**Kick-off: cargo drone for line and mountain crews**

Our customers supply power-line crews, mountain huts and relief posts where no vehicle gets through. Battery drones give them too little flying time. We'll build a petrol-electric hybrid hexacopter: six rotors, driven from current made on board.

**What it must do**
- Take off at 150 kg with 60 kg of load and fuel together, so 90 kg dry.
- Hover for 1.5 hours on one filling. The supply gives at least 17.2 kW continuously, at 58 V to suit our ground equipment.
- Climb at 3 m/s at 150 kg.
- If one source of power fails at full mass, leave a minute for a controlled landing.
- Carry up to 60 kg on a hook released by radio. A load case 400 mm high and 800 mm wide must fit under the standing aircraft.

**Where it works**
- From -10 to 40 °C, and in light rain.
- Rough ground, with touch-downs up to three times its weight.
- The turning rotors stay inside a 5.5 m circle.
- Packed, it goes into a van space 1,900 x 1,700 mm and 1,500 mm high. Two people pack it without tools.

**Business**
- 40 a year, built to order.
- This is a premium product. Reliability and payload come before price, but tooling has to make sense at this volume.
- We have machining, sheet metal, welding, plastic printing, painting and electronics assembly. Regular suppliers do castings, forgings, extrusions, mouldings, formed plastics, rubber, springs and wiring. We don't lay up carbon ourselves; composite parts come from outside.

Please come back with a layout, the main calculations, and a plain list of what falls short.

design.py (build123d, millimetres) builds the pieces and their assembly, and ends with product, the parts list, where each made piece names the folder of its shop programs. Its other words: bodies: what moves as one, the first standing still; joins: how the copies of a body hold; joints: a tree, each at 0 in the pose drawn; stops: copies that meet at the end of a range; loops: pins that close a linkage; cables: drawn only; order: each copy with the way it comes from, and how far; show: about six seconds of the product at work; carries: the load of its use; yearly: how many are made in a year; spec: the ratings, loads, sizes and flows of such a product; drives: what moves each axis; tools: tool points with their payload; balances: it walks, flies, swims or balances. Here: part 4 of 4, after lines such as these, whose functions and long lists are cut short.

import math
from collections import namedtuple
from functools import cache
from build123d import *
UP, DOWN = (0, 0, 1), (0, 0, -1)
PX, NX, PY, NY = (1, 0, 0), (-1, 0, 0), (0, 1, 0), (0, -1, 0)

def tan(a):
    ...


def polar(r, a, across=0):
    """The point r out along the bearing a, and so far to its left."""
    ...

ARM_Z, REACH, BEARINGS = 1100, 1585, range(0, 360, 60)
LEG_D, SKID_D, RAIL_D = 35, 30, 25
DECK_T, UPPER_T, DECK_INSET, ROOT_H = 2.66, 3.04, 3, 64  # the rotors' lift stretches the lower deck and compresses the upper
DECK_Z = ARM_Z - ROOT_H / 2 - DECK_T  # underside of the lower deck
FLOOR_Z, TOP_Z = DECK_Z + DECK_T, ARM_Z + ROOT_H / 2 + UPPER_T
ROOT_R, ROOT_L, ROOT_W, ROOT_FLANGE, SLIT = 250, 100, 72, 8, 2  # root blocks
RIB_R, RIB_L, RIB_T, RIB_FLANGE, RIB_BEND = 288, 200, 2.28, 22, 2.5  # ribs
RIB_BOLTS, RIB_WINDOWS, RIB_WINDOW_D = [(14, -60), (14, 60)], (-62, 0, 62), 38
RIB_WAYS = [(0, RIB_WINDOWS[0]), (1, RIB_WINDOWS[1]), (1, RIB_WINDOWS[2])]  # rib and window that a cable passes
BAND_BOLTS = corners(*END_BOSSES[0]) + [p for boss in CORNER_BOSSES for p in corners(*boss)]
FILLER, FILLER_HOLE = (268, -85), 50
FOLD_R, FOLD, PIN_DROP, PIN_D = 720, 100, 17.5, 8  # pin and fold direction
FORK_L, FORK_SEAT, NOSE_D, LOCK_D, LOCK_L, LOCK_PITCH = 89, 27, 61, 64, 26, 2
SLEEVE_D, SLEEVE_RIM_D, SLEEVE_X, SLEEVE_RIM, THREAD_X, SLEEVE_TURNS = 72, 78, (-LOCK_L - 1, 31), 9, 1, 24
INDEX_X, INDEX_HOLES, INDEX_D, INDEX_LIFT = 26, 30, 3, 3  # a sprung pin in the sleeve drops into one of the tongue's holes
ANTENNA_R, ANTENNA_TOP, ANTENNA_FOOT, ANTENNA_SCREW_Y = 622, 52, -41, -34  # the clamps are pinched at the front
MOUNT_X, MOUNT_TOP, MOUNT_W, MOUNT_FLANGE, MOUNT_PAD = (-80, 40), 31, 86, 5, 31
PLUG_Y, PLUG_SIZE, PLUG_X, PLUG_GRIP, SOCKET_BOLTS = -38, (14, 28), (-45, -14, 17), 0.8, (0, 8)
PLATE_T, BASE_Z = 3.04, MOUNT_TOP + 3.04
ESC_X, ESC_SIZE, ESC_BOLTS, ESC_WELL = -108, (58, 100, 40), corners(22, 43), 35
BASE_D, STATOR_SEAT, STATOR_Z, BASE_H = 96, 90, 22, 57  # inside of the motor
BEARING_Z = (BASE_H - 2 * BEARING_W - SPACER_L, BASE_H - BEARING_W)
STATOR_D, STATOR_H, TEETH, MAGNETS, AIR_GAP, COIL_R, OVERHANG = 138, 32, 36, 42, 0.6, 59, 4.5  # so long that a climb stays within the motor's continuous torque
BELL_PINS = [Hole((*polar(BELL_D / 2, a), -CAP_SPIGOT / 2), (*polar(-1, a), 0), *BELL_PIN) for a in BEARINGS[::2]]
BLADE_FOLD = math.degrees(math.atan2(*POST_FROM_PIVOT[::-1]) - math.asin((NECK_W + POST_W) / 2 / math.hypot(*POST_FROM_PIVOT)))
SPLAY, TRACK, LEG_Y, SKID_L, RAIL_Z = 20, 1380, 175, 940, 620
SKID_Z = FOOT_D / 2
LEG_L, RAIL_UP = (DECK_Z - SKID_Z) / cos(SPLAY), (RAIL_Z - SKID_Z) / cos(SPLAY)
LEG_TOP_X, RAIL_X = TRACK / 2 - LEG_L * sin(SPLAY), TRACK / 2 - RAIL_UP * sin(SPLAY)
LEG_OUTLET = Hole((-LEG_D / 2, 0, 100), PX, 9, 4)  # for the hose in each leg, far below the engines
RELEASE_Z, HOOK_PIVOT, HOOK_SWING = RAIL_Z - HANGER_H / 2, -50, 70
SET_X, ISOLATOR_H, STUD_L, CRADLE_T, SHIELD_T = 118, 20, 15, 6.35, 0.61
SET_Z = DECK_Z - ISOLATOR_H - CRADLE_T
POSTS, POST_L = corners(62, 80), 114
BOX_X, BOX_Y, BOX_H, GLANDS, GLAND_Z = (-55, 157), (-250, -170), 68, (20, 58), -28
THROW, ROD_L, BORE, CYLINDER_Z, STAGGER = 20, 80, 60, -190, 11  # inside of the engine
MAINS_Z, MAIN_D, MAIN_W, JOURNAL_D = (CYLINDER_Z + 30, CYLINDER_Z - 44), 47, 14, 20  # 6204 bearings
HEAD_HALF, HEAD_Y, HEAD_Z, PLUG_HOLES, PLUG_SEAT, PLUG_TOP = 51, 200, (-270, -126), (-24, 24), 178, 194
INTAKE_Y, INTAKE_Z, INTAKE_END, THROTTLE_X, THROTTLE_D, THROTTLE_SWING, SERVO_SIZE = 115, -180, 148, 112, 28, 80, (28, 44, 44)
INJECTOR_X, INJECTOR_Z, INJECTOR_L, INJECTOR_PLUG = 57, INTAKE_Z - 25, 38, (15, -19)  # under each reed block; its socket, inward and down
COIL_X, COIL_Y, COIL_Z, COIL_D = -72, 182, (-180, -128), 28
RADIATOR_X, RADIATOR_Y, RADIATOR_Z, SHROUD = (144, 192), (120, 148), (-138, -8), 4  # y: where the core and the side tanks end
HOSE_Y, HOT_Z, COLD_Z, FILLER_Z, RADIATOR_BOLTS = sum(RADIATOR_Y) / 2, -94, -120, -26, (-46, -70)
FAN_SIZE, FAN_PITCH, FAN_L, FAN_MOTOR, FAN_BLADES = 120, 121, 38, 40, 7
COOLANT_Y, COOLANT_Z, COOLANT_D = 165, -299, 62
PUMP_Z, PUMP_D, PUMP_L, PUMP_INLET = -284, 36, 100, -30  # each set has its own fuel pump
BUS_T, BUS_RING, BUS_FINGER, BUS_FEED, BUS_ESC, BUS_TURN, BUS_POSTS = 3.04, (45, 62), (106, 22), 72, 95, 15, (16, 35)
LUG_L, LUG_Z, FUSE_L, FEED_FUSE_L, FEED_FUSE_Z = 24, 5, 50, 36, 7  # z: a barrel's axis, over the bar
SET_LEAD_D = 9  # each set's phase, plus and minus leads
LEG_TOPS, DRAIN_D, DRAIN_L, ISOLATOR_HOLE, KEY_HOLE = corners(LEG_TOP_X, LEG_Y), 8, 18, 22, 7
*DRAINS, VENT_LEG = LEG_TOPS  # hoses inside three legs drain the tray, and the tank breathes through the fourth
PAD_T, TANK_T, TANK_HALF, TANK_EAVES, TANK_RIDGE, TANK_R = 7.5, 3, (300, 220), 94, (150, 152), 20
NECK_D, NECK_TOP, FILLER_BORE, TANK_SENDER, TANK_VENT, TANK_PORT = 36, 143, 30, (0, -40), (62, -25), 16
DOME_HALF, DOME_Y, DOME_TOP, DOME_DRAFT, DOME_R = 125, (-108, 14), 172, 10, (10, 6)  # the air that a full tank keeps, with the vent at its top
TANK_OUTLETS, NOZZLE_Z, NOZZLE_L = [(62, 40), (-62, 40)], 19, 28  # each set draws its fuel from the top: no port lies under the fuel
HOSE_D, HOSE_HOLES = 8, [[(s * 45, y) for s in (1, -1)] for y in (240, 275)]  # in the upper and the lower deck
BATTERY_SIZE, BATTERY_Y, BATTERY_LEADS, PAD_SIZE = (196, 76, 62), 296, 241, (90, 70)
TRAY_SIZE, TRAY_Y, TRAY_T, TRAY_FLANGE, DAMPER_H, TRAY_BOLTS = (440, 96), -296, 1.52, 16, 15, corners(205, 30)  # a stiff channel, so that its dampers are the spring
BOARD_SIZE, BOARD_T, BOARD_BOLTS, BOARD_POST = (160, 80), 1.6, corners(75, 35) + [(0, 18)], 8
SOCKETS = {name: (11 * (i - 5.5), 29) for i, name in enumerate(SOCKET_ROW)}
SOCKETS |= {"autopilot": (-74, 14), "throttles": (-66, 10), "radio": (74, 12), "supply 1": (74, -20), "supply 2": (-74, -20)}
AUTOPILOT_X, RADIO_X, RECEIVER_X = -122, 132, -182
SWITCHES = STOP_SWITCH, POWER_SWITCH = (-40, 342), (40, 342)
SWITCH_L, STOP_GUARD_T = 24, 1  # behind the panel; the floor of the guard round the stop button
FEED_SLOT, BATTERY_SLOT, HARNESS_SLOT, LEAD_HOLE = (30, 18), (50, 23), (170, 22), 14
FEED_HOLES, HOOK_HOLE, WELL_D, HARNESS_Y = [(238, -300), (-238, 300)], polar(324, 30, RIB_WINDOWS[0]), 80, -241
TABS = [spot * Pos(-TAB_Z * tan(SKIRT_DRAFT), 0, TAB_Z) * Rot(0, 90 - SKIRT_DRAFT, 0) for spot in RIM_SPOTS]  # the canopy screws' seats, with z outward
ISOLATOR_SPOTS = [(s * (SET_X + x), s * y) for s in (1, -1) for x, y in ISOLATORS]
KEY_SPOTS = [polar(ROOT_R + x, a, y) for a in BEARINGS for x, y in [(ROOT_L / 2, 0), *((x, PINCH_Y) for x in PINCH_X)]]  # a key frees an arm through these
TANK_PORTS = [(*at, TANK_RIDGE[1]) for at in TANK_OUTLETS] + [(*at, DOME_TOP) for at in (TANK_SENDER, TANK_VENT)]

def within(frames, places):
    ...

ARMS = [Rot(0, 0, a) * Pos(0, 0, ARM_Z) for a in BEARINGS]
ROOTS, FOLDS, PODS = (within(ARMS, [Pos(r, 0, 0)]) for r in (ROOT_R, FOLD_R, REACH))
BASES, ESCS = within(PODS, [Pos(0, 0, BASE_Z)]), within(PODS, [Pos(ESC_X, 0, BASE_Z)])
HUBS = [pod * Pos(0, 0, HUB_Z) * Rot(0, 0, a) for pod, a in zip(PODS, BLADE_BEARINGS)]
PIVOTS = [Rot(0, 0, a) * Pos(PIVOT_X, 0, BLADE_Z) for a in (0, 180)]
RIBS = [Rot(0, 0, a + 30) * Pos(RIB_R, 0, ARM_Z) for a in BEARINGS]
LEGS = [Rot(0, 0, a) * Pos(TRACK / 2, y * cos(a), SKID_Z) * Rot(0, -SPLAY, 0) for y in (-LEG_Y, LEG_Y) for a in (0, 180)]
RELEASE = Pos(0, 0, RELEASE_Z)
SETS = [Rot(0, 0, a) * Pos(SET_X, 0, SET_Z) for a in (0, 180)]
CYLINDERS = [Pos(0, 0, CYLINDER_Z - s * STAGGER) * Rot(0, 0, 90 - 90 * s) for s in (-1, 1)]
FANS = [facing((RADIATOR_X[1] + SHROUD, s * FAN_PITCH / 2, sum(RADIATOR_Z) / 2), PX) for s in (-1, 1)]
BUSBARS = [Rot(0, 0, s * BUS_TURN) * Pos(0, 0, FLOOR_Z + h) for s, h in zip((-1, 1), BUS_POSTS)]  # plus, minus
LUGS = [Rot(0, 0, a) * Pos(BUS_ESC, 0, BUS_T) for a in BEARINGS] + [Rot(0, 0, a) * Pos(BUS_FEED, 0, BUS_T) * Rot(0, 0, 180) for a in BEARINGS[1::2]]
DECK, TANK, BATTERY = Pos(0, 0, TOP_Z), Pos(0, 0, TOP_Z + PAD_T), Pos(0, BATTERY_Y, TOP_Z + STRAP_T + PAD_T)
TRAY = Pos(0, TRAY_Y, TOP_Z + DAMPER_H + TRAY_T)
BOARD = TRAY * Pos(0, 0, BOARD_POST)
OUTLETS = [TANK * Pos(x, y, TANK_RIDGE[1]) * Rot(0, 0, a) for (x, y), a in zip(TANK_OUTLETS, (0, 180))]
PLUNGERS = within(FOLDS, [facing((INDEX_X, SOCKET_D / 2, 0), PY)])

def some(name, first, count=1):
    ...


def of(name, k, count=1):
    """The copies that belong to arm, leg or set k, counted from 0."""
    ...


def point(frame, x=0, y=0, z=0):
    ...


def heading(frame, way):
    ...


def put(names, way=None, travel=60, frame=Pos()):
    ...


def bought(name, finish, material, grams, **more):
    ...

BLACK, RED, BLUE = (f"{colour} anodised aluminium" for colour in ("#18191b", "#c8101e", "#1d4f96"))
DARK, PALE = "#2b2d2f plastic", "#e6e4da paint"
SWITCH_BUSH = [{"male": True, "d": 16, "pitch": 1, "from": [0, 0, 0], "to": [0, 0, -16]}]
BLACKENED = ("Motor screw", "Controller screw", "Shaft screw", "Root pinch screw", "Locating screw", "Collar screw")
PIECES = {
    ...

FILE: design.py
    **{f"{name} edging": bought(f"rubber edging for a slot {length} x {width} in {wall:.1f} mm", "black rubber", "rubber NBR", round((length + width) / 18)) for name, (length, width), wall in (
        ("Lower feed", FEED_SLOT, DECK_T), ("Upper feed", FEED_SLOT, UPPER_T), ("Lower battery", BATTERY_SLOT, DECK_T), ("Upper battery", BATTERY_SLOT, UPPER_T), ("Harness", HARNESS_SLOT, UPPER_T))},
    "Level sender": bought("capacitive fuel level sender 5 V, push-in", "aluminium", "aluminium", 60),
    "Battery": bought("hard-case lithium polymer battery 15S 5.5 Ah 30C with slow 350 A fuse, switched protection board and thermistor", "#26303c plastic", "lithium polymer", 2000),
    "Autopilot": bought("industrial autopilot 5 V 5 W with inertial unit and barometer", BLACK, "aluminium", 110),
    "Radio": bought("data and video radio 2.4 GHz, 12 V 10 W, with fan", BLACK, "aluminium", 130),
    "Satellite receiver": bought("dual-antenna RTK receiver 5 V 1 W", BLACK, "aluminium", 30),
    "Stop switch": bought("latching stop switch, two contacts, normally closed, 24 V 3 A, M16 x 1 bush", "#c8101e plastic", "PC", 18, threads=SWITCH_BUSH),
    "Stop guard": bought("guard collar 38 x 21 for a stop button with an M16 bush", DARK, "PA6-GF30", 7),
    "Power switch": bought("latching push switch 24 V 1 A, M16 x 1 bush", DARK, "PC", 12, threads=SWITCH_BUSH),
    **{name: {"bought": size, "finish": "blackened steel" if name in BLACKENED else "stainless steel"} for size, names in {
        "ISO4762 M4x40": ["Cross bolt"], "ISO4762 M5x12": ["Deck screw"], "ISO4762 M5x16": ["Chock screw"], "ISO4762 M5x18": ["Motor screw"],
        "ISO4762 M5x20": ["Root pinch screw", "Mount pinch screw"], "ISO4762 M5x40": ["Hub screw"], "ISO4762 M5x45": ["Hanger screw"], "ISO4762 M5x60": ["Radiator screw"],
        "ISO4762 M5x80": ["Leg bolt"], "ISO4762 M6x16": ["Shaft screw", "Box screw", "Stay screw"], "ISO4762 M8x14": ["Cradle screw"], "ISO4762 M8x130": ["Engine bolt"],
        "ISO7380 M3x5": ["Board screw"], "ISO7380 M3x18": ["Socket screw"], "ISO7380 M4x6": ["Tray screw"], "ISO7380 M4x8": ["Canopy screw", "Damper screw", "Insulator screw", "Guard screw"],
        "ISO7380 M4x10": ["Rib screw", "Controller screw"], "ISO7380 M5x8": ["Terminal screw", "Strap screw", "Cover screw"], "ISO7380 M8x40": ["Pivot bolt"],
        "ISO4026 M5x10": ["Locating screw"], "ISO10511 M4": ["Cross nut"], "ISO7040 M8": ["Isolator nut"], "ISO4035 M16x1": ["Switch nut"],
        "TAPPING 3.5x16": ["Panel screw"], "TAPPING 2.9x13": ["Antenna clamp screw", "Collar screw"], "CLINCH M4": ["Rib nut"], "CLINCH M5": ["Strap nut", "Deck nut", "Terminal nut"],
    }.items() for name in names},
    "Canopy insert": {"bought": "INSERT M4x5"},
    "Antenna insert": {"bought": "INSERT M5x7"},
}

BODIES, JOINS, JOINTS, STOPS, LOOPS, DRIVES, GROUPS = {"frame": ["Lower deck-1"]}, [], [], [], [], [], []
INNER_TUBES = ["Side inner tube-1", "Inner tube-1", "Inner tube-2", "Side inner tube-2", "Inner tube-3", "Inner tube-4"]
UNLOCKED = 360 * SLEEVE_TURNS


def group(name, *steps):
    GROUPS.append({"group": name, "steps": list(steps)})

def arm(k):
    """Arm k with its fold, motor and propeller."""
    n, frame = k + 1, ARMS[k]
    colour, hand = (("Blue", "Anticlockwise"), ("Red", "Clockwise"))[k % 2]
    hub, plate, blades = f"{colour} hub-{k // 2 + 1}", f"{colour} hub plate-{k // 2 + 1}", of(f"{hand} blade", k // 2, 2)
    fork, tongue, bush, pin, sleeve, tube, mount, base, stator, magnets, cap, shaft, socket, plug, end = (f"{name}-{n}" for name in (
        "Hinge fork", "Hinge tongue", "Hinge bush", "Hinge pin", "Lock sleeve", "Outer tube", "Motor mount", "Motor base", "Stator", "Magnet ring",
        "Motor cap", "Motor shaft", "Power socket", "Power plug", "End ring"))
    rivets, outers, inners, spacers, washers = of("Arm rivet", k, 5), of("Bearing outer ring", k, 2), of("Bearing inner ring", k, 2), of("Bearing spacer", k, 2), of("Friction washer", k, 4)
    controller, inner_tube = of("Motor controller", k) + of("Status lens", k), INNER_TUBES[k]
    plunger, ties, waves = of("Plunger body", k) + of("Plunger pin", k), of("Transport tie", k, 2), of("Wave washer", k, 2)
    collars, collar_screws, bell_pins, liners = of("Socket collar", k, 2), of("Collar screw", k, 2), of("Bell pin", k, len(BELL_PINS)), of("Blade bush", k, 2)

    BODIES[f"arm {n}"] = [tongue, bush, tube, mount, base, stator, socket, plug, end, *rivets[2:], *outers, *controller, *ties, *of("Motor plate", k), *of("Preload washer", k),
                          *of("Mount pinch screw", k, 3), *of("Motor screw", k, 4), *of("Controller screw", k, 4), *of("Socket screw", k, 2), collars[1], collar_screws[1]]
    BODIES[f"sleeve {n}"], BODIES[f"catch {n}"] = [sleeve, plunger[0]], plunger[1:]
    BODIES[f"rotor {n}"] = [magnets, cap, shaft, hub, plate, *inners, *spacers, *washers, *of("Shaft keeper", k), *of("Shaft screw", k), *of("Hub screw", k, 4),
                            *waves, *of("Pivot sleeve", k, 2), *of("Pivot bolt", k, 2), *of("Pivot nut", k, 2), *bell_pins]
    JOINS.extend([[inner_tube, f"Root block-{n}", "clamp"], [inner_tube, fork, "glue"], [pin, fork, "press"], [bush, tongue, "press"], [tube, tongue, "glue"],
                  [tube, mount, "clamp"], [stator, base, "glue"], [magnets, cap, "press"], [shaft, cap, "press"], [f"Tube grommet-{n}", inner_tube, "press"],
                  [outers[0], base, "press"], *([r, shaft, "press"] for r in inners), *([tie, tube, "tie"] for tie in ties),
                  *([p, part, "press"] for p in bell_pins for part in (magnets, cap)), [collars[0], fork, "clamp"], [collars[1], tongue, "clamp"],
                  [plug, socket, "press"],  # held by its spring contacts, and pulled by hand
                  [end, tube, "glue"]])  # with silicone, so that it pulls out when a pod is changed
    JOINTS.extend([
        {"name": f"fold {n}", "type": "hinge", "on": "frame", "moves": f"arm {n}", "at": point(FOLDS[k], z=-PIN_DROP), "axis": heading(frame, PY), "range": [0, FOLD],
         "after": {f"catch {n}": INDEX_LIFT, f"sleeve {n}": UNLOCKED}, "holds_by": [sleeve, tongue]},  # the sleeve clamps the tongue to the fork; folded, the arm is lashed with its tie
        {"name": f"sleeve {n}", "type": "screw", "on": f"arm {n}", "moves": f"sleeve {n}", "at": point(FOLDS[k]), "axis": heading(frame, PX), "pitch": LOCK_PITCH,
         "range": [0, UNLOCKED], "after": {f"catch {n}": INDEX_LIFT}, "comes_out": True},  # it is off the fork's thread after 13 turns, and slides the rest
        {"name": f"catch {n}", "type": "slide", "on": f"sleeve {n}", "moves": f"catch {n}", "at": point(PLUNGERS[k]), "axis": heading(frame, PY), "range": [0, INDEX_LIFT],
         "holds_by": plunger},
        {"name": f"rotor {n}", "type": "hinge", "on": f"arm {n}", "moves": f"rotor {n}", "at": point(BASES[k], z=BEARING_Z[1]), "axis": UP}])
    STOPS.extend({"joint": f"fold {n}", "at": at, "between": [tongue, fork]} for at in (0, FOLD))
    STOPS.extend({"joint": f"catch {n}", "at": at, "between": plunger} for at in (0, INDEX_LIFT))
    DRIVES.append({"joint": f"rotor {n}", "by": [stator, magnets], "rated": 19, "peak": 38, "speed": 2400 * 6})
    for j, blade in enumerate(blades):
        name = f"blade {n}{'ab'[j]}"
        BODIES[name] = [blade, liners[j]]
        JOINS.append([liners[j], blade, "press"])
        group(f"bushed {name}", put([blade]), put([liners[j]], UP, 20))
        JOINTS.append({"name": name, "type": "hinge", "on": f"rotor {n}", "moves": name, "at": point(HUBS[k] * PIVOTS[j]), "axis": UP,
                       "range": [-BLADE_FOLD, BLADE_FOLD], "holds_by": [washers[2 + j], blade]})
        STOPS.extend({"joint": name, "at": s * BLADE_FOLD, "between": [blade, hub]} for s in (1, -1))

    def step(names, way, travel=60):
        return put(names if isinstance(names, list) else [names], way, travel, frame)

    group(f"bell {n}", put([cap]), step(shaft, UP, 70), step([magnets, spacers[1]], DOWN),  # balanced on the bench; its shaft pilots it over the stator
          *(put([p], -Vector(h.along), 15, HUBS[k]) for p, h in zip(bell_pins, BELL_PINS)))
    group(f"motor {n}", put([base]), step([outers[0], inners[0]], DOWN), step([spacers[0], f"Preload washer-{n}"], UP), step([outers[1], inners[1]], UP), step(stator, UP),
          step(f"@bell {n}", UP, 80), step(f"Shaft keeper-{n}", DOWN), step(f"Shaft screw-{n}", DOWN))
    group(f"pod {n}", put([mount]), step(f"Motor plate-{n}", UP), step(f"@motor {n}", UP), step(of("Motor screw", k, 4), DOWN, 90), step(controller, UP, 90),
          step(of("Controller screw", k, 4), DOWN, 90))
    group(f"tongue {n}", put([tongue]), step(bush, NY))
    group(f"whole arm {n}", put([inner_tube]), step(fork, PX, 90), step(collars[0], NX, 420), step(rivets[0], PY), step(rivets[1], NY), step(f"@tongue {n}", PX), step(pin, PY, 70),
          step(sleeve, PX, 160), step(plunger, PY), step(collars[1], PX), step(tube, PX, 100), step(rivets[2], PY), step(rivets[3], NY), step(collar_screws, PY),
          step(f"@pod {n}", PX, 200), step(of("Mount pinch screw", k, 3), NY),
          step(rivets[4], PY), step(end, PX), step([socket, plug], NY), step(of("Socket screw", k, 2), NY), *(antenna_steps(k // 3, frame) if k % 3 == 0 else []),
          {"put": ties, "in_place": "wound"})
    group(f"propeller {n}", put([hub]), step(of("Pivot bolt", k, 2), DOWN), step(of("Pivot sleeve", k, 2), UP), step(waves, UP), step(washers[:2], UP),
          step([f"@bushed blade {n}{side}" for side in "ab"], UP, 80), step(washers[2:], UP), step(plate, UP), step(of("Pivot nut", k, 2), UP))
    return [step(f"@propeller {n}", UP), step(of("Hub screw", k, 4), UP)]


def antenna_steps(j, frame):
    clamp, inserts = f"Antenna clamp-{j + 1}", of("Antenna insert", j, 2)
    JOINS.extend([[clamp, f"Side inner tube-{j + 1}", "clamp"], *([i, clamp, "press"] for i in inserts)])  # the inserts are melted in
    return [put([clamp], NX, 400, frame), put([inserts[0], f"Antenna clamp screw-{j + 1}"], UP), put(inserts[1:], DOWN), put(of("Satellite antenna", j), UP), put(of("Radio antenna", j), DOWN)]


def trestle(j):
    """A rail with its two legs, bonded in a jig that places and clocks the tees."""
    rail, beam_tee, steps = f"Rail tube-{j + 1}", f"Beam tee-{j + 1}", []
    JOINS.extend([[beam_tee, rail, "glue"], [beam_tee, "Beam tube-1", "glue"]])
    for k, outward in ((2 * j, PX), (2 * j + 1, NX)):
        tube, socket, foot, clamp = (f"{name}-{k + 1}" for name in ("Leg tube", "Leg socket", "Skid tee", "Rail clamp"))
        JOINS.extend([[clamp, rail, "glue"], [foot, f"Skid tube-{k % 2 + 1}", "glue"], *([tube, other, "glue"] for other in (socket, foot, clamp))])
        steps += [put([clamp], outward), put(of("Cross bolt", k), UP), put(of("Cross nut", k), DOWN), put([tube], DOWN, 520, LEGS[k]), put([socket], UP, 80, LEGS[k]), put([foot], DOWN, 80, LEGS[k])]
        steps += [put([r], way, 40, LEGS[k]) for r, way in zip(of("Leg rivet", k, 6), (NX, NY, NY, PY, NY, PY))]
    group(f"trestle {j + 1}", put([rail]), put([beam_tee], PX, 480), *steps)


def generator_set(j):
    n, frame = j + 1, SETS[j]
    crank, rods, pistons = of("Crankshaft", j) + of("Generator rotor", j), of("Connecting rod", j, 2), of("Piston", j, 2)
    fixed = [c for name, count in (("Engine block", 1), ("Main bearing", 2), ("Spark plug", 4), ("Generator stator", 1), ("Throttle servo", 1), ("Air filter", 2),
                                   ("Filter cap", 2), ("Silencer", 1), ("Fuel pump", 1), ("Fuel injector", 2), ("Coolant pump", 2)) for c in of(name, j, count)]
    BODIES.update({f"crank {n}": crank, f"throttle {n}": of("Throttle", j)})
    JOINTS.extend([
        {"name": f"crank {n}", "type": "hinge", "on": "frame", "moves": f"crank {n}", "at": point(frame, z=MAINS_Z[0]), "axis": UP},
        {"name": f"throttle {n}", "type": "hinge", "on": "frame", "moves": f"throttle {n}", "at": point(frame, THROTTLE_X, 0, INTAKE_Z), "axis": heading(frame, PY), "range": [0, THROTTLE_SWING]}])
    # The generator only starts the crank; then the pistons drive it
    DRIVES.extend([{"joint": f"crank {n}", "by": [f"Generator stator-{n}", crank[1]], "rated": 16.5, "peak": 24, "speed": 7000 * 6},
                   {"joint": f"throttle {n}", "by": [f"Throttle servo-{n}", f"Throttle-{n}"], "rated": 1.5, "peak": 2, "speed": 300}])
    for side, cylinder, con_rod, piston in zip("ab", within([frame], CYLINDERS), rods, pistons):
        BODIES.update({f"rod {n}{side}": [con_rod], f"piston {n}{side}": [piston]})
        JOINTS.extend([
            {"name": f"big end {n}{side}", "type": "hinge", "on": f"crank {n}", "moves": f"rod {n}{side}", "at": point(cylinder, y=THROW), "axis": UP},
            {"name": f"piston {n}{side}", "type": "slide", "on": "frame", "moves": f"piston {n}{side}", "at": point(cylinder, y=THROW + ROD_L),
             "axis": heading(cylinder, PY), "range": [-2 * THROW, 0]}])
        LOOPS.append({"between": [f"rod {n}{side}", f"piston {n}{side}"], "at": point(cylinder, y=THROW + ROD_L), "axis": UP})
    for side, fan, housing, impeller in zip("ab", within([frame], FANS), of("Fan frame", j, 2), of("Fan impeller", j, 2)):
        BODIES[f"fan {n}{side}"] = [impeller]
        JOINTS.append({"name": f"fan {n}{side}", "type": "hinge", "on": "frame", "moves": f"fan {n}{side}", "at": point(fan, z=FAN_L / 2), "axis": heading(fan, UP)})
        DRIVES.append({"joint": f"fan {n}{side}", "by": [housing, impeller], "rated": 0.06, "peak": 0.08, "speed": 11000 * 6})
    glands = of("Gland", j, 4)
    group(f"cradle {n}", put(of("Cradle", j)), put(of("Isolator", j, 4), UP), put(of("Cradle screw", j, 4), DOWN), put(of("Rectifier", j) + of("Engine controller", j) + of("Radiator stay", j, 2), DOWN),
          put(of("Box screw", j, 8) + of("Stay screw", j, 2), UP), put(glands[:2], NY, 30, frame), put(glands[2:], PY, 30, frame), put(of("Exhaust guard", j, 2), DOWN), put(of("Guard screw", j, 8), DOWN))
    group(f"set {n}", put(fixed + crank + rods + pistons + of("Throttle", j)), put(of("Engine post", j, 4), UP, 100), put([f"@cradle {n}"], UP, 160),
          put(of("Heat shield", j), UP), put(of("Engine bolt", j, 4), UP, 150))
    group(f"cooler {n}", put(of("Radiator", j) + of("Fan frame", j, 2) + of("Fan impeller", j, 2)))


PROPELLER_STEPS = [step for k in range(len(ARMS)) for step in arm(k)]
for j in range(2):
    trestle(j)
    generator_set(j)

BODIES["hook"] = ["Release hook-1"]
JOINTS.append({"name": "hook", "type": "hinge", "on": "frame", "moves": "hook", "at": point(RELEASE, z=HOOK_PIVOT), "axis": PX, "range": [0, HOOK_SWING]})
DRIVES.append({"joint": "hook", "by": ["Release case-1", "Release hook-1"], "rated": 3.5, "peak": 5, "speed": 200})

PANELS = {"End panel-1": (270, [1, 2]), "End panel-2": (90, [3, 4]), "Right corner panel-1": (30, [6, 9]), "Right corner panel-2": (210, [8, 11]),
          "Left corner panel-1": (150, [7, 10]), "Left corner panel-2": (330, [5, 12])}  # the bearing it comes from, and its inserts
for panel, (_, inserts) in PANELS.items():
    JOINS += [[f"Canopy insert-{i}", panel, "press"] for i in inserts]  # melted in
    group(panel[:-2] + " " + panel[-1], put([panel]), *(put([f"Canopy insert-{i}"], UP, 20, TABS[i - 1]) for i in inserts))
JOINS += [[f"Skid sleeve-{i + 1}", f"Skid tube-{i // 2 + 1}", "glue"] for i in range(4)]
JOINS += [[hanger, "Beam tube-1", "clamp"] for hanger in some("Hanger", 1, 2)]
JOINS += [[pad, "Upper deck-1", "glue"] for pad in some("Foam pad", 1, 6)] + [["Foam pad-7", "Battery crib-1", "glue"]]
JOINS += [[nut, "Upper deck-1", "press"] for nut in some("Strap nut", 1, 6) + some("Deck nut", 1, 12)] + [["Filler collar-1", "Canopy-1", "glue"]]
JOINS += [[unit, "Avionics tray-1", "glue"] for unit in ("Autopilot-1", "Radio-1", "Satellite receiver-1")]  # by foam tape
JOINS += [[part, "Upper deck-1", "glue"] for part in ("Coaming-1", *some("Deck drain", 1, len(DRAINS)))]  # with fuel-proof sealant
JOINS += [[plug, "Upper deck-1", "press"] for plug in some("Deck plug", 1, len(ISOLATOR_SPOTS)) + some("Key plug", 1, len(KEY_SPOTS))]
JOINS += [[unit, f"Tank grommet-{i}", "press"] for i, unit in enumerate(("Tank outlet-1", "Tank outlet-2", "Level sender-1", "Tank vent-1"), 1)] + [["Filler cap-1", "Fuel tank-1", "press"]]
JOINS += [[seal, "Fuel tank-1", "press"] for seal in some("Tank grommet", 1, len(TANK_PORTS))]
JOINS += [["Battery plug-1", "Battery-1", "press"]]  # held by its spring contacts, and pulled by hand

for k in range(len(RIBS)):
    nuts = of("Rib nut", k, 4)
    JOINS += [[nut, f"Rib-{k + 1}", "press"] for nut in nuts]
    group(f"rib {k + 1}", put(of("Rib", k)), put(nuts[:2], DOWN, 10), put(nuts[2:], UP, 10),
          *(put([f"Rib grommet-{i}"], NX, 20, RIBS[k]) for i, (rib, _) in enumerate(RIB_WAYS, 1) if rib == k))
UPPER_DOWELS, LOWER_DOWELS = ([pin for k in range(len(ROOTS)) for pin in of("Root dowel", k, 4)[first:first + 2]] for first in (0, 2))
JOINS += [[pin, f"Root block-{k + 1}", "press"] for k in range(len(ROOTS)) for pin in of("Root dowel", k, 4)]
JOINS += [[pin, "Upper deck-1", "press"] for pin in UPPER_DOWELS] + [[pin, "Lower deck-1", "press"] for pin in LOWER_DOWELS]
for j in range(len(BUSBARS)):
    JOINS += [[nut, f"Busbar-{j + 1}", "press"] for nut in of("Terminal nut", j, 9)]
    group(f"busbar {j + 1}", put(of("Busbar", j)), put(of("Terminal nut", j, 9), DOWN, 10))
group("lower frame", put(["Lower deck-1"]),
      put(["Well grommet-1", "Lower battery edging-1", *some("Lower feed edging", 1, 2), "Lead grommet-1", *some("Hose grommet", 4, 6)], UP, 20),
      put([*some("Root block", 1, 6), *(f"@rib {k + 1}" for k in range(len(RIBS))), *some("Short insulator", 1, 3), *some("Tall insulator", 1, 3)], UP),
      put(some("Deck screw", 1, 24) + some("Rib screw", 1, 12) + some("Insulator screw", 1, 6), DOWN), put(["Stop guard-1"], DOWN),
      put(["Stop switch-1", "Power switch-1"], DOWN), put(some("Switch nut", 1, 2), UP))
group("upper frame", put(["Upper deck-1"]), put(some("Strap nut", 1, 6) + some("Deck nut", 1, 12) + some("Deck drain", 1, len(DRAINS)), DOWN),
      put(["Harness edging-1", "Upper battery edging-1", *some("Upper feed edging", 1, 2), *some("Hose grommet", 1, 3), "Coaming-1"], UP, 20),
      put(some("Tray damper", 1, 4) + some("Foam pad", 1, 6) + some("Tank chock", 1, 4), UP), put(some("Chock screw", 1, 8), UP), put(some("Damper screw", 1, 4), DOWN))
group("gear", put(["@trestle 1"]), put(["Beam tube-1"], PY), put(["Hanger-1"], PY, 250), put(["Hanger-2"], PY, 130), put(["@trestle 2"], PY), put(some("Skid tube", 1, 2), NY, 700),
      put(["Skid sleeve-1", "Skid sleeve-3"], NY, 230), put(["Skid sleeve-2", "Skid sleeve-4"], PY, 230),
      put(["Release case-1", "Release hook-1"], DOWN), put(some("Hanger screw", 1, 4), UP, 70))
group("tank", put(["Fuel tank-1"]), put(some("Tank grommet", 1, 4), UP), put([*some("Tank outlet", 1, 2), "Level sender-1", "Tank vent-1"], UP, 180))
group("canopy", put(["Canopy-1"]), put(["Filler collar-1"], DOWN))
group("battery", put(["Battery-1"]), put(["Battery plug-1"], DOWN))
group("avionics", put(["Avionics tray-1"]), put(some("Board post", 1, 5) + ["Autopilot-1", "Radio-1", "Satellite receiver-1"], UP), put(some("Board screw", 1, 5), DOWN),
      put(["Power board-1"], UP), put(some("Board screw", 6, 5), UP))

BUS_ENDS = [some("Arm fuse", 1, 6) + some("Feed fuse", 1, 2) + some("Cable lug", 1), some("Cable lug", 2, 9)]

# The body is built on a stand, and gets its legs once both decks are on. Each generator set is lifted until its four studs come through the lower deck.
# Every screw in metal goes in with medium-strength thread locker, and the bay cover on a bead of sealant; neither is listed as a join
# Root pinch screws take 3 N m, mount pinch screws 2 N m, shaft screws 10 N m, pivot nuts 18 N m. The upper deck goes on over plain screw holes; the spring pins are drilled for and driven afterwards.
# The upper deck's cable slots and notches are stopped with fuel-proof putty, against vapour from the tank's room
ORDER = [
    *GROUPS,
    put(["@lower frame"]),
    *(put([f"@whole arm {k + 1}"], PX, 150, frame) for k, frame in enumerate(ARMS)), put(some("Locating screw", 1, 6) + some("Root pinch screw", 1, 12), UP),
    *(put(of("Tube grommet", k), NX, 20, frame) for k, frame in enumerate(ARMS)),
    *(step for j, ends in enumerate(BUS_ENDS) for step in (put([f"@busbar {j + 1}"], UP, 80), put(ends + some("Insulator screw", 7 + 3 * j, 3), UP, 80), put(of("Terminal screw", j, 9), UP, 80))),
    put(some("Leg post", 1, 16), UP), put(["@upper frame"], UP), put(["Battery crib-1", "Bay cover-1"], UP),
    put(some("Deck screw", 25, 24) + some("Rib screw", 13, 12) + some("Cover screw", 1, 4) + ["Foam pad-7"], UP),
    put(UPPER_DOWELS, UP, 15), put(LOWER_DOWELS, DOWN, 15), put(some("Key plug", 1, len(KEY_SPOTS)), UP, 15),
    put(["@gear"], DOWN), put(some("Leg bolt", 1, 16), UP, 100),
    *(step for j, frame in enumerate(SETS) for step in ({"put": [f"@set {j + 1}"], "path": [[0, 0, -22], [0, -700, 0]]}, put(of("Isolator nut", j, 4), UP, 90),
                                                        put([f"@cooler {j + 1}"], PX, 200, frame), put(of("Radiator screw", j, 4), PX, 120, frame))),
    *(put(["@" + panel[:-2] + " " + panel[-1]], (*polar(1, a), 0)) for panel, (a, _) in PANELS.items()), put(some("Panel screw", 1, len(BAND_BOLTS)), UP),
    put(some("Deck plug", 1, len(ISOLATOR_SPOTS)), UP, 20), put(["@avionics"], UP), put(some("Tray screw", 1, 4), UP), put(["@tank", "@battery"], UP, 100), put(some("Tank strap", 1, 2) + ["Battery strap-1"], UP, 180),
    put(some("Strap screw", 1, 6), UP, 180), *PROPELLER_STEPS, put(["@canopy"], UP, 230), put(["Filler cap-1"], UP),
    *(put([f"Canopy screw-{i + 1}"], UP, 20, t) for i, t in enumerate(TABS)),
]

# Supply rails
#   58 V, 380 A   both rectifiers and the battery, on the two busbars     six motor controllers for 80 V, each behind a 100 A fuse: 50 A in hover, 62 A in a climb, 140 A for seconds
#   58 V, 1 A     each rectifier's fused outlet (red leads)               one channel of the power board, with its own fuse, surge clamp, return and isolated 160 V converter
#   12 V, 3.3 A   channel A                                               run lines, its 5 V converter; cargo release 1.5 A behind a resettable fuse
#   12 V, 3.3 A   channel B                                               run lines, its 5 V converter; radio with its fan behind a resettable fuse
#   5 V, 2 x 2 A  channels A and B                                        autopilot (both) and receiver; level sender behind a resettable fuse
#   12 V, 8 A     each rectifier, passed on by the link cable             engine controller, injectors, coils, coolant pumps, fuel pump, throttle servo
#   58 V, 3.3 A   each rectifier, passed on by the link cable             the radiator's two fans
#   The rectifiers keep the bus under 60 V, and the battery floats on it at 3.9 V a cell, or brings 63 V when fresh from a charger; the motor controllers don't brake.
#   Each set's plus lead ends in a fast 250 A fuse on the bar. A short in that set blows it in about 15 ms, which the battery's slow 350 A fuse and protection board ride through.
#   The signal ground meets the bus only through 1 megohm: every controller's inputs are isolated.
#   The autopilot holds the six together to 530 A. The sets share no pump, hose or outlet: if one stops, the other and 110 A from the battery give a minute and a half to land.
# Drivers and inputs
#   rotor motor        its controller, three phase leads; the arm's signal cable brings its own throttle pulse and run line, and CAN at 125 kbit/s for its reports
#   starter-generator  its rectifier, three phase leads; the link cable carries the engine controller's orders
#   throttle servo, coolant sensor   engine controller, by its two gland cables; crank pickup, fuel pump, fans: by cables from its back and end
#   injectors          engine controller, by one cable apiece from its back
#   coils, coolant pumps   the box above each, by one cable apiece
#   cargo release, level sender   autopilot, through the power board; bus voltage: by CAN; antennas: receiver and radio, by coaxial cable
#   stop switch        its two contacts lie in series in the run line; when either opens on the ground, all engine and motor controllers stop, and the autopilot stays on.
#                      The autopilot reads that line, and from take-off to landing holds up a second one, so that no fault of button, plug or cable stops a rotor in flight.
#                      In flight the rotors are stopped by radio.
#   power switch       the battery's protection board, which connects the battery to the bus
# Leads of 5, 6, 8 and 9 mm are silicone-covered copper of 6, 10, 16 and 25 mm2. Hoses are listed with the cables.
# Hose clips, cable ties, the braided sleeve in each fold and the small plugs are not drawn
CABLES = []
SHEATH, LIVE, GREY, WHITE = "black rubber", "#d8261c rubber", "#8d9294 rubber", "#dcdcd4 rubber"
PHASES = ("#e2c21c rubber", "#2459b8 rubber", "#ee7a14 rubber")
WORLD, LANE_Z, LOOP_Z = Pos(), TOP_Z - UPPER_T - 6, TOP_Z + 62


def on(frame, *points, body="frame"):
    return [(body, (frame * Pos(*p)).position) for p in points]


def cable(d, finish, way):
    """Straight runs between the corners of the way, with bends of four diameters' radius or as much as there is room for."""
    legs = [b - a for (_, a), (_, b) in zip(way, way[1:])]
    wants = [0, *(4 * d * tan(u.get_angle(v) / 2) for u, v in zip(legs, legs[1:])), 0]
    room = [min(1, (leg.length - 0.5) / (a + b + 1e-9)) for leg, a, b in zip(legs, wants, wants[1:])]
    through = [(*way[0], legs[0])]
    for i, (body, corner) in enumerate(way[1:-1], 1):
        back = wants[i] * min(room[i - 1], room[i])
        through += [(body, corner + leg.normalized() * s * back, leg) for s, leg in ((-1, legs[i - 1]), (1, legs[i]))[back < 1:]]
    through.append((*way[-1], legs[-1]))
    CABLES.append({"d": d, "finish": finish, "through": [[body, [round(v, 2) for v in at], [round(v, 4) for v in leg.normalized()]] for body, at, leg in through]})


def into(name, across=0, height=LOOP_Z):
    """Down into a socket of the power board."""
    x, y, z = point(BOARD, *SOCKETS[name], BOARD_T)
    return on(WORLD, (x, y + across, height), (x, y + across, z))


def harness(name, z=LANE_Z, start=-165):
    """Along its lane between the decks, up in front of the tank, and over into its socket."""
    x = SOCKETS[name][0]
    return on(WORLD, (x, start, z), (x, HARNESS_Y, z), (x, HARNESS_Y, LOOP_Z)) + into(name)


def along_arm(k, y, z):
    """From the root block through the fold; the waves in the inner tube are the slack for folding."""
    waves = [(ROOT_R + 70 + 50 * i, y + 13 * swing, z) for i, swing in enumerate((0, 1, -1, 1, -1, 1, -1, 0))]
    return on(ARMS[k], (ROOT_R - 25, y, z), *waves, (FOLD_R - 24, y, z)) + on(ARMS[k], (FOLD_R + 24, y, z), body=f"arm {k + 1}")


def arm_cables(k, detour, lane):
    pod, arm_body = PODS[k], f"arm {k + 1}"
    for s, bar, end in zip((-1, 1), BUSBARS, (FUSE_L, LUG_L)):
        z = 6 * s
        cable(6, SHEATH, on(bar * LUGS[k], (end, 0, LUG_Z), (end + 20, 0, LUG_Z)) + along_arm(k, 4 * s, -3)
              + on(pod, (-80, 4 * s, -3), (-20, 9, z), (72, 9, z), (72, PLUG_Y, z), (PLUG_X[2], PLUG_Y, z), body=arm_body))
        cable(6, SHEATH, on(pod, (PLUG_X[0], PLUG_Y, z), (ESC_X + 4.5 * s, PLUG_Y, z), (ESC_X + 4.5 * s, PLUG_Y, BASE_Z), body=arm_body))
    for i in (-1, 0, 1):
        x, z, coil = ESC_X + 5.5 * i, 6 + 5.5 * i, polar(COIL_R, 90 + 360 / TEETH * i)
        cable(5, PHASES[i], on(pod, (x, ESC_WELL, BASE_Z), (x, ESC_WELL, z), (-50, coil[1], z), (*coil, z), (*coil, BASE_Z + STATOR_Z - OVERHANG), body=arm_body))
    cable(4, SHEATH, on(pod, (ESC_X, 0, BASE_Z), (ESC_X, 0, 4), body=arm_body) + along_arm(k, 0, 4)[::-1] + on(ARMS[k], (185, 0, lane - ARM_Z))
          + on(WORLD, *((*p, lane) for p in detour)) + harness(f"rotor {k + 1}", lane, -200))


def feed(j, i):
    """From feed i of busbar j to the top of the well, and where it then hangs; the sets' plus leads end in fuses."""
    end, z, r = (FEED_FUSE_L, FEED_FUSE_Z, 8) if i and not j else (LUG_L, LUG_Z, 18)
    way = on(BUSBARS[j] * LUGS[len(BEARINGS) + i], (end, 0, z), (BUS_FEED - r, 0, z))
    return way, way[1][1].X, way[1][1].Y


def set_cables(j):
    frame, face, tip = SETS[j], BOX_Y[0], 25 - BOX_Y[0]
    for pole, (y, z) in enumerate(((-200, -26), (-224, -42))):
        way, *hangs = feed(pole, 2 - j)
        cable(SET_LEAD_D, SHEATH, way + on(WORLD, (*hangs, SET_Z + z)) + on(frame, (20 - SET_X, y, z), (BOX_X[0], y, z)))
    for x in (-6.5, 7.5, 21.5):
        cable(SET_LEAD_D, SHEATH, on(frame, (x, -38, -99), (x, -112, -108), (x, -112, -42), (x, BOX_Y[1], -42)))
    cable(5, SHEATH, on(frame, (105.5, BOX_Y[1], -22), (105.5, -BOX_Y[1], -22)))
    cable(5, SHEATH, on(frame, (GLANDS[0], -face + 20, GLAND_Z), (GLANDS[0], tip + 22, GLAND_Z), (10, tip + 22, -82), (10, 112, -78), (85, 108, -78), (THROTTLE_X, 98, -138),
                        (THROTTLE_X, 10, -138), (THROTTLE_X, 10, INTAKE_Z + SERVO_SIZE[2] / 2)))
    cable(4, SHEATH, on(frame, (-20.5, -BOX_Y[1], -40), (-20.5, 82, -40), (-20.5, 82, -POST_L)))
    cable(4, WHITE, on(frame, (GLANDS[1], -face + 20, GLAND_Z), (GLANDS[1], tip + 18, GLAND_Z), (172, tip + 18, -50), (172, 200, HOT_Z), (172, RADIATOR_Y[1], HOT_Z)))
    fan_x, fan_z = RADIATOR_X[1] + SHROUD + 10, (sum(RADIATOR_Z) - FAN_SIZE) / 2
    cable(4, SHEATH, on(frame, (BOX_X[1], 185, -55), (182, 185, -55), (182, 165, COLD_Z), (fan_x, 150, COLD_Z), (fan_x, (FAN_PITCH + FAN_SIZE) / 2, COLD_Z)))
    cable(3, SHEATH, on(frame, (fan_x, 15, fan_z), (fan_x, 15, fan_z - 12), (fan_x, -15, fan_z - 12), (fan_x, -15, fan_z)))
    cable(4, SHEATH, on(frame, (-50, -BOX_Y[1], -50), (-50, 110, -50), (-62, 108, -140), (-62, 100, PUMP_Z), (-50, 30, PUMP_Z), (-PUMP_D / 2, 30, PUMP_Z)))
    well, lane = ((23, 0), (-16, -28))[j], LANE_Z - 11
    cable(4, SHEATH, on(frame, (BOX_X[0], 235, -12), (25 - SET_X, 235, -12), (25 - SET_X, 100, -12)) + on(WORLD, (*well, SET_Z - 12), (*well, lane)) + harness(f"engine {j + 1}", lane))
    for s, cylinder in zip((-1, 1), CYLINDERS):
        cable(4, SHEATH, on(frame, *((COIL_X + 4, s * (COIL_Y + 9), z) for z in (-BOX_H, COIL_Z[1]))))
        cable(4, SHEATH, on(frame, (-34, s * 208, -BOX_H), (-34, s * 208, COOLANT_Z), (-18, s * (COOLANT_Y + 25), COOLANT_Z)))
        z = cylinder.position.Z
        for x, sag in zip(PLUG_HOLES, (-236, -252)):
            cable(5, GREY, on(frame, (COIL_X - x / 6, s * COIL_Y, COIL_Z[0]), (COIL_X - x / 6, s * (COIL_Y + 4), sag), (-56, s * 226, sag), (x, s * 234, (z + sag) / 2),
                              (x, s * (PLUG_TOP + 28), z), (x, s * PLUG_TOP, z)))
        # Coolant runs from the pump through barrel and head to the radiator, and back to the pump.
        cable(16, SHEATH, on(frame, (47, s * HOSE_Y, HOT_Z), (RADIATOR_X[0], s * HOSE_Y, HOT_Z)))
        cable(16, SHEATH, on(frame, (RADIATOR_X[0], s * HOSE_Y, COLD_Z), (-94, s * HOSE_Y, COLD_Z), *((x, s * (COOLANT_Y - 5), COOLANT_Z) for x in (-94, -COOLANT_D / 2))))
        cable(6, SHEATH, on(frame, (0, s * PUMP_L / 2, PUMP_Z), (0, s * 85, PUMP_Z), *((INJECTOR_X, s * INTAKE_Y, z) for z in (PUMP_Z, INJECTOR_Z - INJECTOR_L))))  # fuel to the injector
        x, socket, plug_z = 84.5 - 7 * s, INTAKE_Y - INJECTOR_PLUG[0], INJECTOR_Z + INJECTOR_PLUG[1]
        cable(3, SHEATH, on(frame, (x, -BOX_Y[1], -45), (x, s * 78, -45), (82, s * 78, plug_z + 12), (INJECTOR_X, s * 78, plug_z), (INJECTOR_X, s * socket, plug_z)))  # and its lead


def fuel_hoses(j):
    """From the flop tube over the tank's roof, and in one length through both decks to the pump of set j."""
    side, (x, y), upper, lower = 1 - 2 * j, TANK_OUTLETS[j], HOSE_HOLES[0][j], HOSE_HOLES[1][j]
    top, back = TANK_RIDGE[1], TANK_HALF[1] + HOSE_D
    roof = lambda out, y: (side * out, y, top + 6.2 - (out - TANK_RIDGE[0]) * (top - TANK_EAVES) / (TANK_HALF[0] - TANK_RIDGE[0]))
    cable(6, WHITE, on(TANK, (x, y, top - 10), (x, y, 70), (side * 40, y - 20, 12), (side * 30, -60, 8)))
    cable(HOSE_D, SHEATH, on(OUTLETS[j], (NOZZLE_L, 0, NOZZLE_Z), (NOZZLE_L + 25, 0, NOZZLE_Z))
          + on(TANK, roof(155, y), roof(225, y), roof(225, back), (side * 150, back, 95), (upper[0], upper[1], 60))
          + on(WORLD, (*upper, ARM_Z + 8), (*lower, ARM_Z - 8), (*lower, SET_Z - 95), (side * 9, 215, SET_Z - 110), (side * 9, 110, SET_Z - 135), (side * 42, 70, SET_Z - 200),
               (side * 42, 0, SET_Z + PUMP_Z)) + on(SETS[j], (PUMP_INLET, 0, PUMP_Z)))


def supply_cables():
    """The battery's leads, and each rectifier's outlet to the power board."""
    plug = point(BATTERY, 0, BATTERY_LEADS - BATTERY_Y, 40 + PLUG_X[0] - PLUG_X[1])
    for pole, (x, out, z) in enumerate(((6, 15, -26), (-6, 5, -42))):
        way, *hangs = feed(pole, 0)
        cable(8, (LIVE, SHEATH)[pole], way + on(WORLD, (*hangs, SET_Z + z), (22, 190, SET_Z + z), (out, plug[1], SET_Z + z),
                                                (out, plug[1], FLOOR_Z + 10), (x, plug[1], TOP_Z - 10), (x, plug[1], plug[2])))
    tip, rise = BOX_Y[0] - 20, FEED_HOLES[0][0] - SET_X
    for j, frame in enumerate(SETS):
        for s, x, (bend, z) in zip((-1, 1), GLANDS, ((62, 10), (100, -44))):
            up, top = (rise + 6 * s, FEED_HOLES[0][1]), LOOP_Z + 3 * s
            way = on(frame, (x, tip, GLAND_Z), (x, up[1], GLAND_Z), (bend, up[1], z), (*up, z + 30 * (s > 0)), (*up, top - SET_Z - 30 * j))
            round_tank = on(WORLD, *((-330 - 4 * s, y, top - 30) for y in (190, -190)), (-240, TRAY_Y - 20 - 3 * s, top)) if j else []
            cable(4, LIVE, way + round_tank + into(f"supply {j + 1}", 2.5 * s, top))


def antenna_cables():
    for j, frame in enumerate(ARMS[::3]):
        for s, top, (x, z) in ((1, ANTENNA_TOP - 6, (RECEIVER_X + 6 - 12 * j, 14)), (-1, ANTENNA_FOOT + 6, (RADIO_X + 8 - 16 * j, 20))):
            inner = j if s < 0 else 1 - j
            slot, lane, back, over = -s * (76 - 5 * inner), LANE_Z + 3.5 - 12 * (s < 0), TRAY_Y + (19 if s > 0 else 28), TRAY.position.Z + 32 + 4 * inner
            cable(2, SHEATH, on(frame, (ANTENNA_R, 0, top), (ANTENNA_R, 0, 15 * s), (ROOT_R - 15, 0, 15 * s), (200, 30 * (2 * j - 1), 15 * s))
                  + on(WORLD, (170 * (1 - 2 * j), -90, lane), (slot, -180, lane), (slot, HARNESS_Y, lane), (slot, HARNESS_Y, over), (x, HARNESS_Y - 5, over), (x, back, over),
                       (x, back, TRAY.position.Z + z)))

def leg_hoses():
    """From the drains and from the tank's vent, down inside the legs and out above the skids."""
    (x, y), top, (outlet, _, z) = TANK_VENT, DOME_TOP + NOZZLE_Z, LEG_OUTLET.at
    vent = on(TANK, (x, y - NOZZLE_L, top), (x, DOME_Y[0], top), (x, -LEG_Y, TANK_RIDGE[1] + 8), (TANK_RIDGE[0] + 4, -LEG_Y, TANK_RIDGE[1] + 6), (*VENT_LEG, TANK_EAVES + 4))
    for spot, leg in zip(LEG_TOPS, (LEGS[i] for i in (2, 3, 1, 0))):
        start = vent if spot == VENT_LEG else on(WORLD, (*spot, TOP_Z - DRAIN_L))
        cable(HOSE_D, SHEATH, start + on(WORLD, (*spot, DECK_Z - 10)) + on(leg, (0, 0, LEG_L - 60), (10, 0, z + 60), (10, 0, z), (outlet, 0, z)))


def small_cables():
    top = TANK.position.Z + DOME_TOP + 5
    cable(3, SHEATH, on(WORLD, (*POWER_SWITCH, DECK_Z + SWITCH_L), (*POWER_SWITCH, ARM_Z + 4), *((0, RIB_R + y, ARM_Z + 4) for y in (30, -15)), (-15, BATTERY_LEADS + 4, ARM_Z + 4),
                        (-15, BATTERY_LEADS + 4, TOP_Z + 6), (-30, BATTERY_LEADS + 2, TOP_Z + 20), (-30, BATTERY_LEADS + 2, BATTERY.position.Z + 49), (-18, BATTERY_LEADS + 2, BATTERY.position.Z + 49)))
    cable(3, SHEATH, on(WORLD, (0, TANK_SENDER[1] - 20, top), (0, DOME_Y[0], top), (0, 5 - TANK_HALF[1], top - 20)) + into("level", height=top - 85))
    cable(3, SHEATH, on(WORLD, (*STOP_SWITCH, DECK_Z - STOP_GUARD_T + SWITCH_L), (*STOP_SWITCH, ARM_Z + 4), *((RIB_WINDOWS[0], RIB_R + y, ARM_Z + 4) for y in (30, -30)), (RIB_WINDOWS[0], 190, LANE_Z),
                        (RIB_WINDOWS[0], -20, LANE_Z)) + harness("stop", LANE_Z - 12, -100))
    leg = [(TRACK / 2 - (z - SKID_Z) * tan(SPLAY), LEG_Y - LEG_D / 2 - 2.5, z) for z in (RAIL_Z + 70, DECK_Z - 110)]
    cable(4, SHEATH, on(RELEASE, (34, 0, HOOK_PIVOT + 10), (56, 0, HOOK_PIVOT + 10), (28, 70, -6))
          + on(WORLD, (19, LEG_Y - 55, RAIL_Z), *((x, LEG_Y - RAIL_D / 2 - 2.5, RAIL_Z) for x in (24, RAIL_X - 90)), *leg, *((288, RADIATOR_Y[1] + 5, SET_Z - z) for z in (30, 0)), (*HOOK_HOLE, SET_Z + 4),
               (*HOOK_HOLE, ARM_Z), (*polar(250, 30, RIB_WINDOWS[0]), ARM_Z), (*polar(170, 28), LANE_Z - 6), (SOCKETS["hook"][0], 0, LANE_Z - 6))
          + harness("hook", LANE_Z - 6))
    for name, x, z in (("autopilot", AUTOPILOT_X + 24, 42), ("throttles", AUTOPILOT_X + 12, 48), ("radio", RADIO_X - 28, 42)):
        cable(4, SHEATH, on(TRAY, (x, SOCKETS[name][1], 20 if name == "radio" else 22), (x, SOCKETS[name][1], z)) + into(name, height=TRAY.position.Z + z))
    cable(3, SHEATH, on(TRAY, (RECEIVER_X, 10, 14), (RECEIVER_X, 10, 38), (AUTOPILOT_X - 22, 10, 38), (AUTOPILOT_X - 22, 10, 22)))


for k, (detour, lane) in enumerate((([(135, -80)], LANE_Z), ([(54, 0), (30, -110)], LANE_Z), ([(-45, 0), (-30, -110)], LANE_Z - 6), ([(-135, -80)], LANE_Z - 6), ([], LANE_Z), ([], LANE_Z))):
    arm_cables(k, detour, lane)
for j in range(2):
    set_cables(j)
    fuel_hoses(j)
supply_cables()
antenna_cables()
leg_hoses()
small_cables()

SIX = range(1, len(ARMS) + 1)


def flying(turns, throttle):
    """Rotors turned on by so many turns, neighbours opposite ways, with the engines running."""
    return {**{f"rotor {n}": 360 * turns * (1 if n % 2 else -1) for n in SIX}, **{f"crank {n}": 720 * turns for n in (1, 2)}, **{f"throttle {n}": throttle for n in (1, 2)},
            **{f"fan {n}{side}": 720 * turns for n in (1, 2) for side in "ab"}}


product = {
    "name": "Petrol-electric hybrid heavy-lift hexacopter",
    "yearly": 40,
    "pieces": PIECES, "bodies": BODIES, "joins": JOINS, "joints": JOINTS, "stops": STOPS, "loops": LOOPS, "drives": DRIVES, "cables": CABLES, "order": ORDER,
    "tools": [{"on": "Release case-1", "at": point(RELEASE, z=HOOK_PIVOT - 26), "payload_kg": 60}],
    "carries": [{"on": ["Release hook-1"], "newtons": 590}],
    "balances": True,
    "show": [
        {"move": flying(2, THROTTLE_SWING), "seconds": 1.5},
        {"move": {**flying(6, THROTTLE_SWING), "hook": HOOK_SWING}, "seconds": 1.5, "steady": True},
        {"move": {**flying(7, 0), "hook": 0, **{f"catch {n}": INDEX_LIFT for n in SIX}}, "seconds": 1},
        {"move": {**{f"sleeve {n}": UNLOCKED for n in SIX}, **{f"blade {n}{side}": s * 70 for n in SIX for side, s in (("a", 1), ("b", -1))}}, "seconds": 1},
        {"move": {f"fold {n}": 90 for n in SIX}, "seconds": 1.5}],
    "spec": {"grams": 90000, "size": [None, None, 1350], "volts": 58, "watts": 17200, "run_hours": 1.5,  # watts: the draw in hover; the sets give 22 kW for climbing
             "loads": [{"on": "Motor mount-1", "newtons": 490, "way": list(UP), "at": point(PODS[0], z=MOUNT_TOP)}],  # a rotor's peak thrust
             "flows": [{"of": "petrol", "bar": 0.02, "in": point(TANK, *FILLER, NECK_TOP - 22), "out": point(outlet, NOZZLE_L - 2, 0, NOZZLE_Z), "bore": 4} for outlet in OUTLETS]},
}
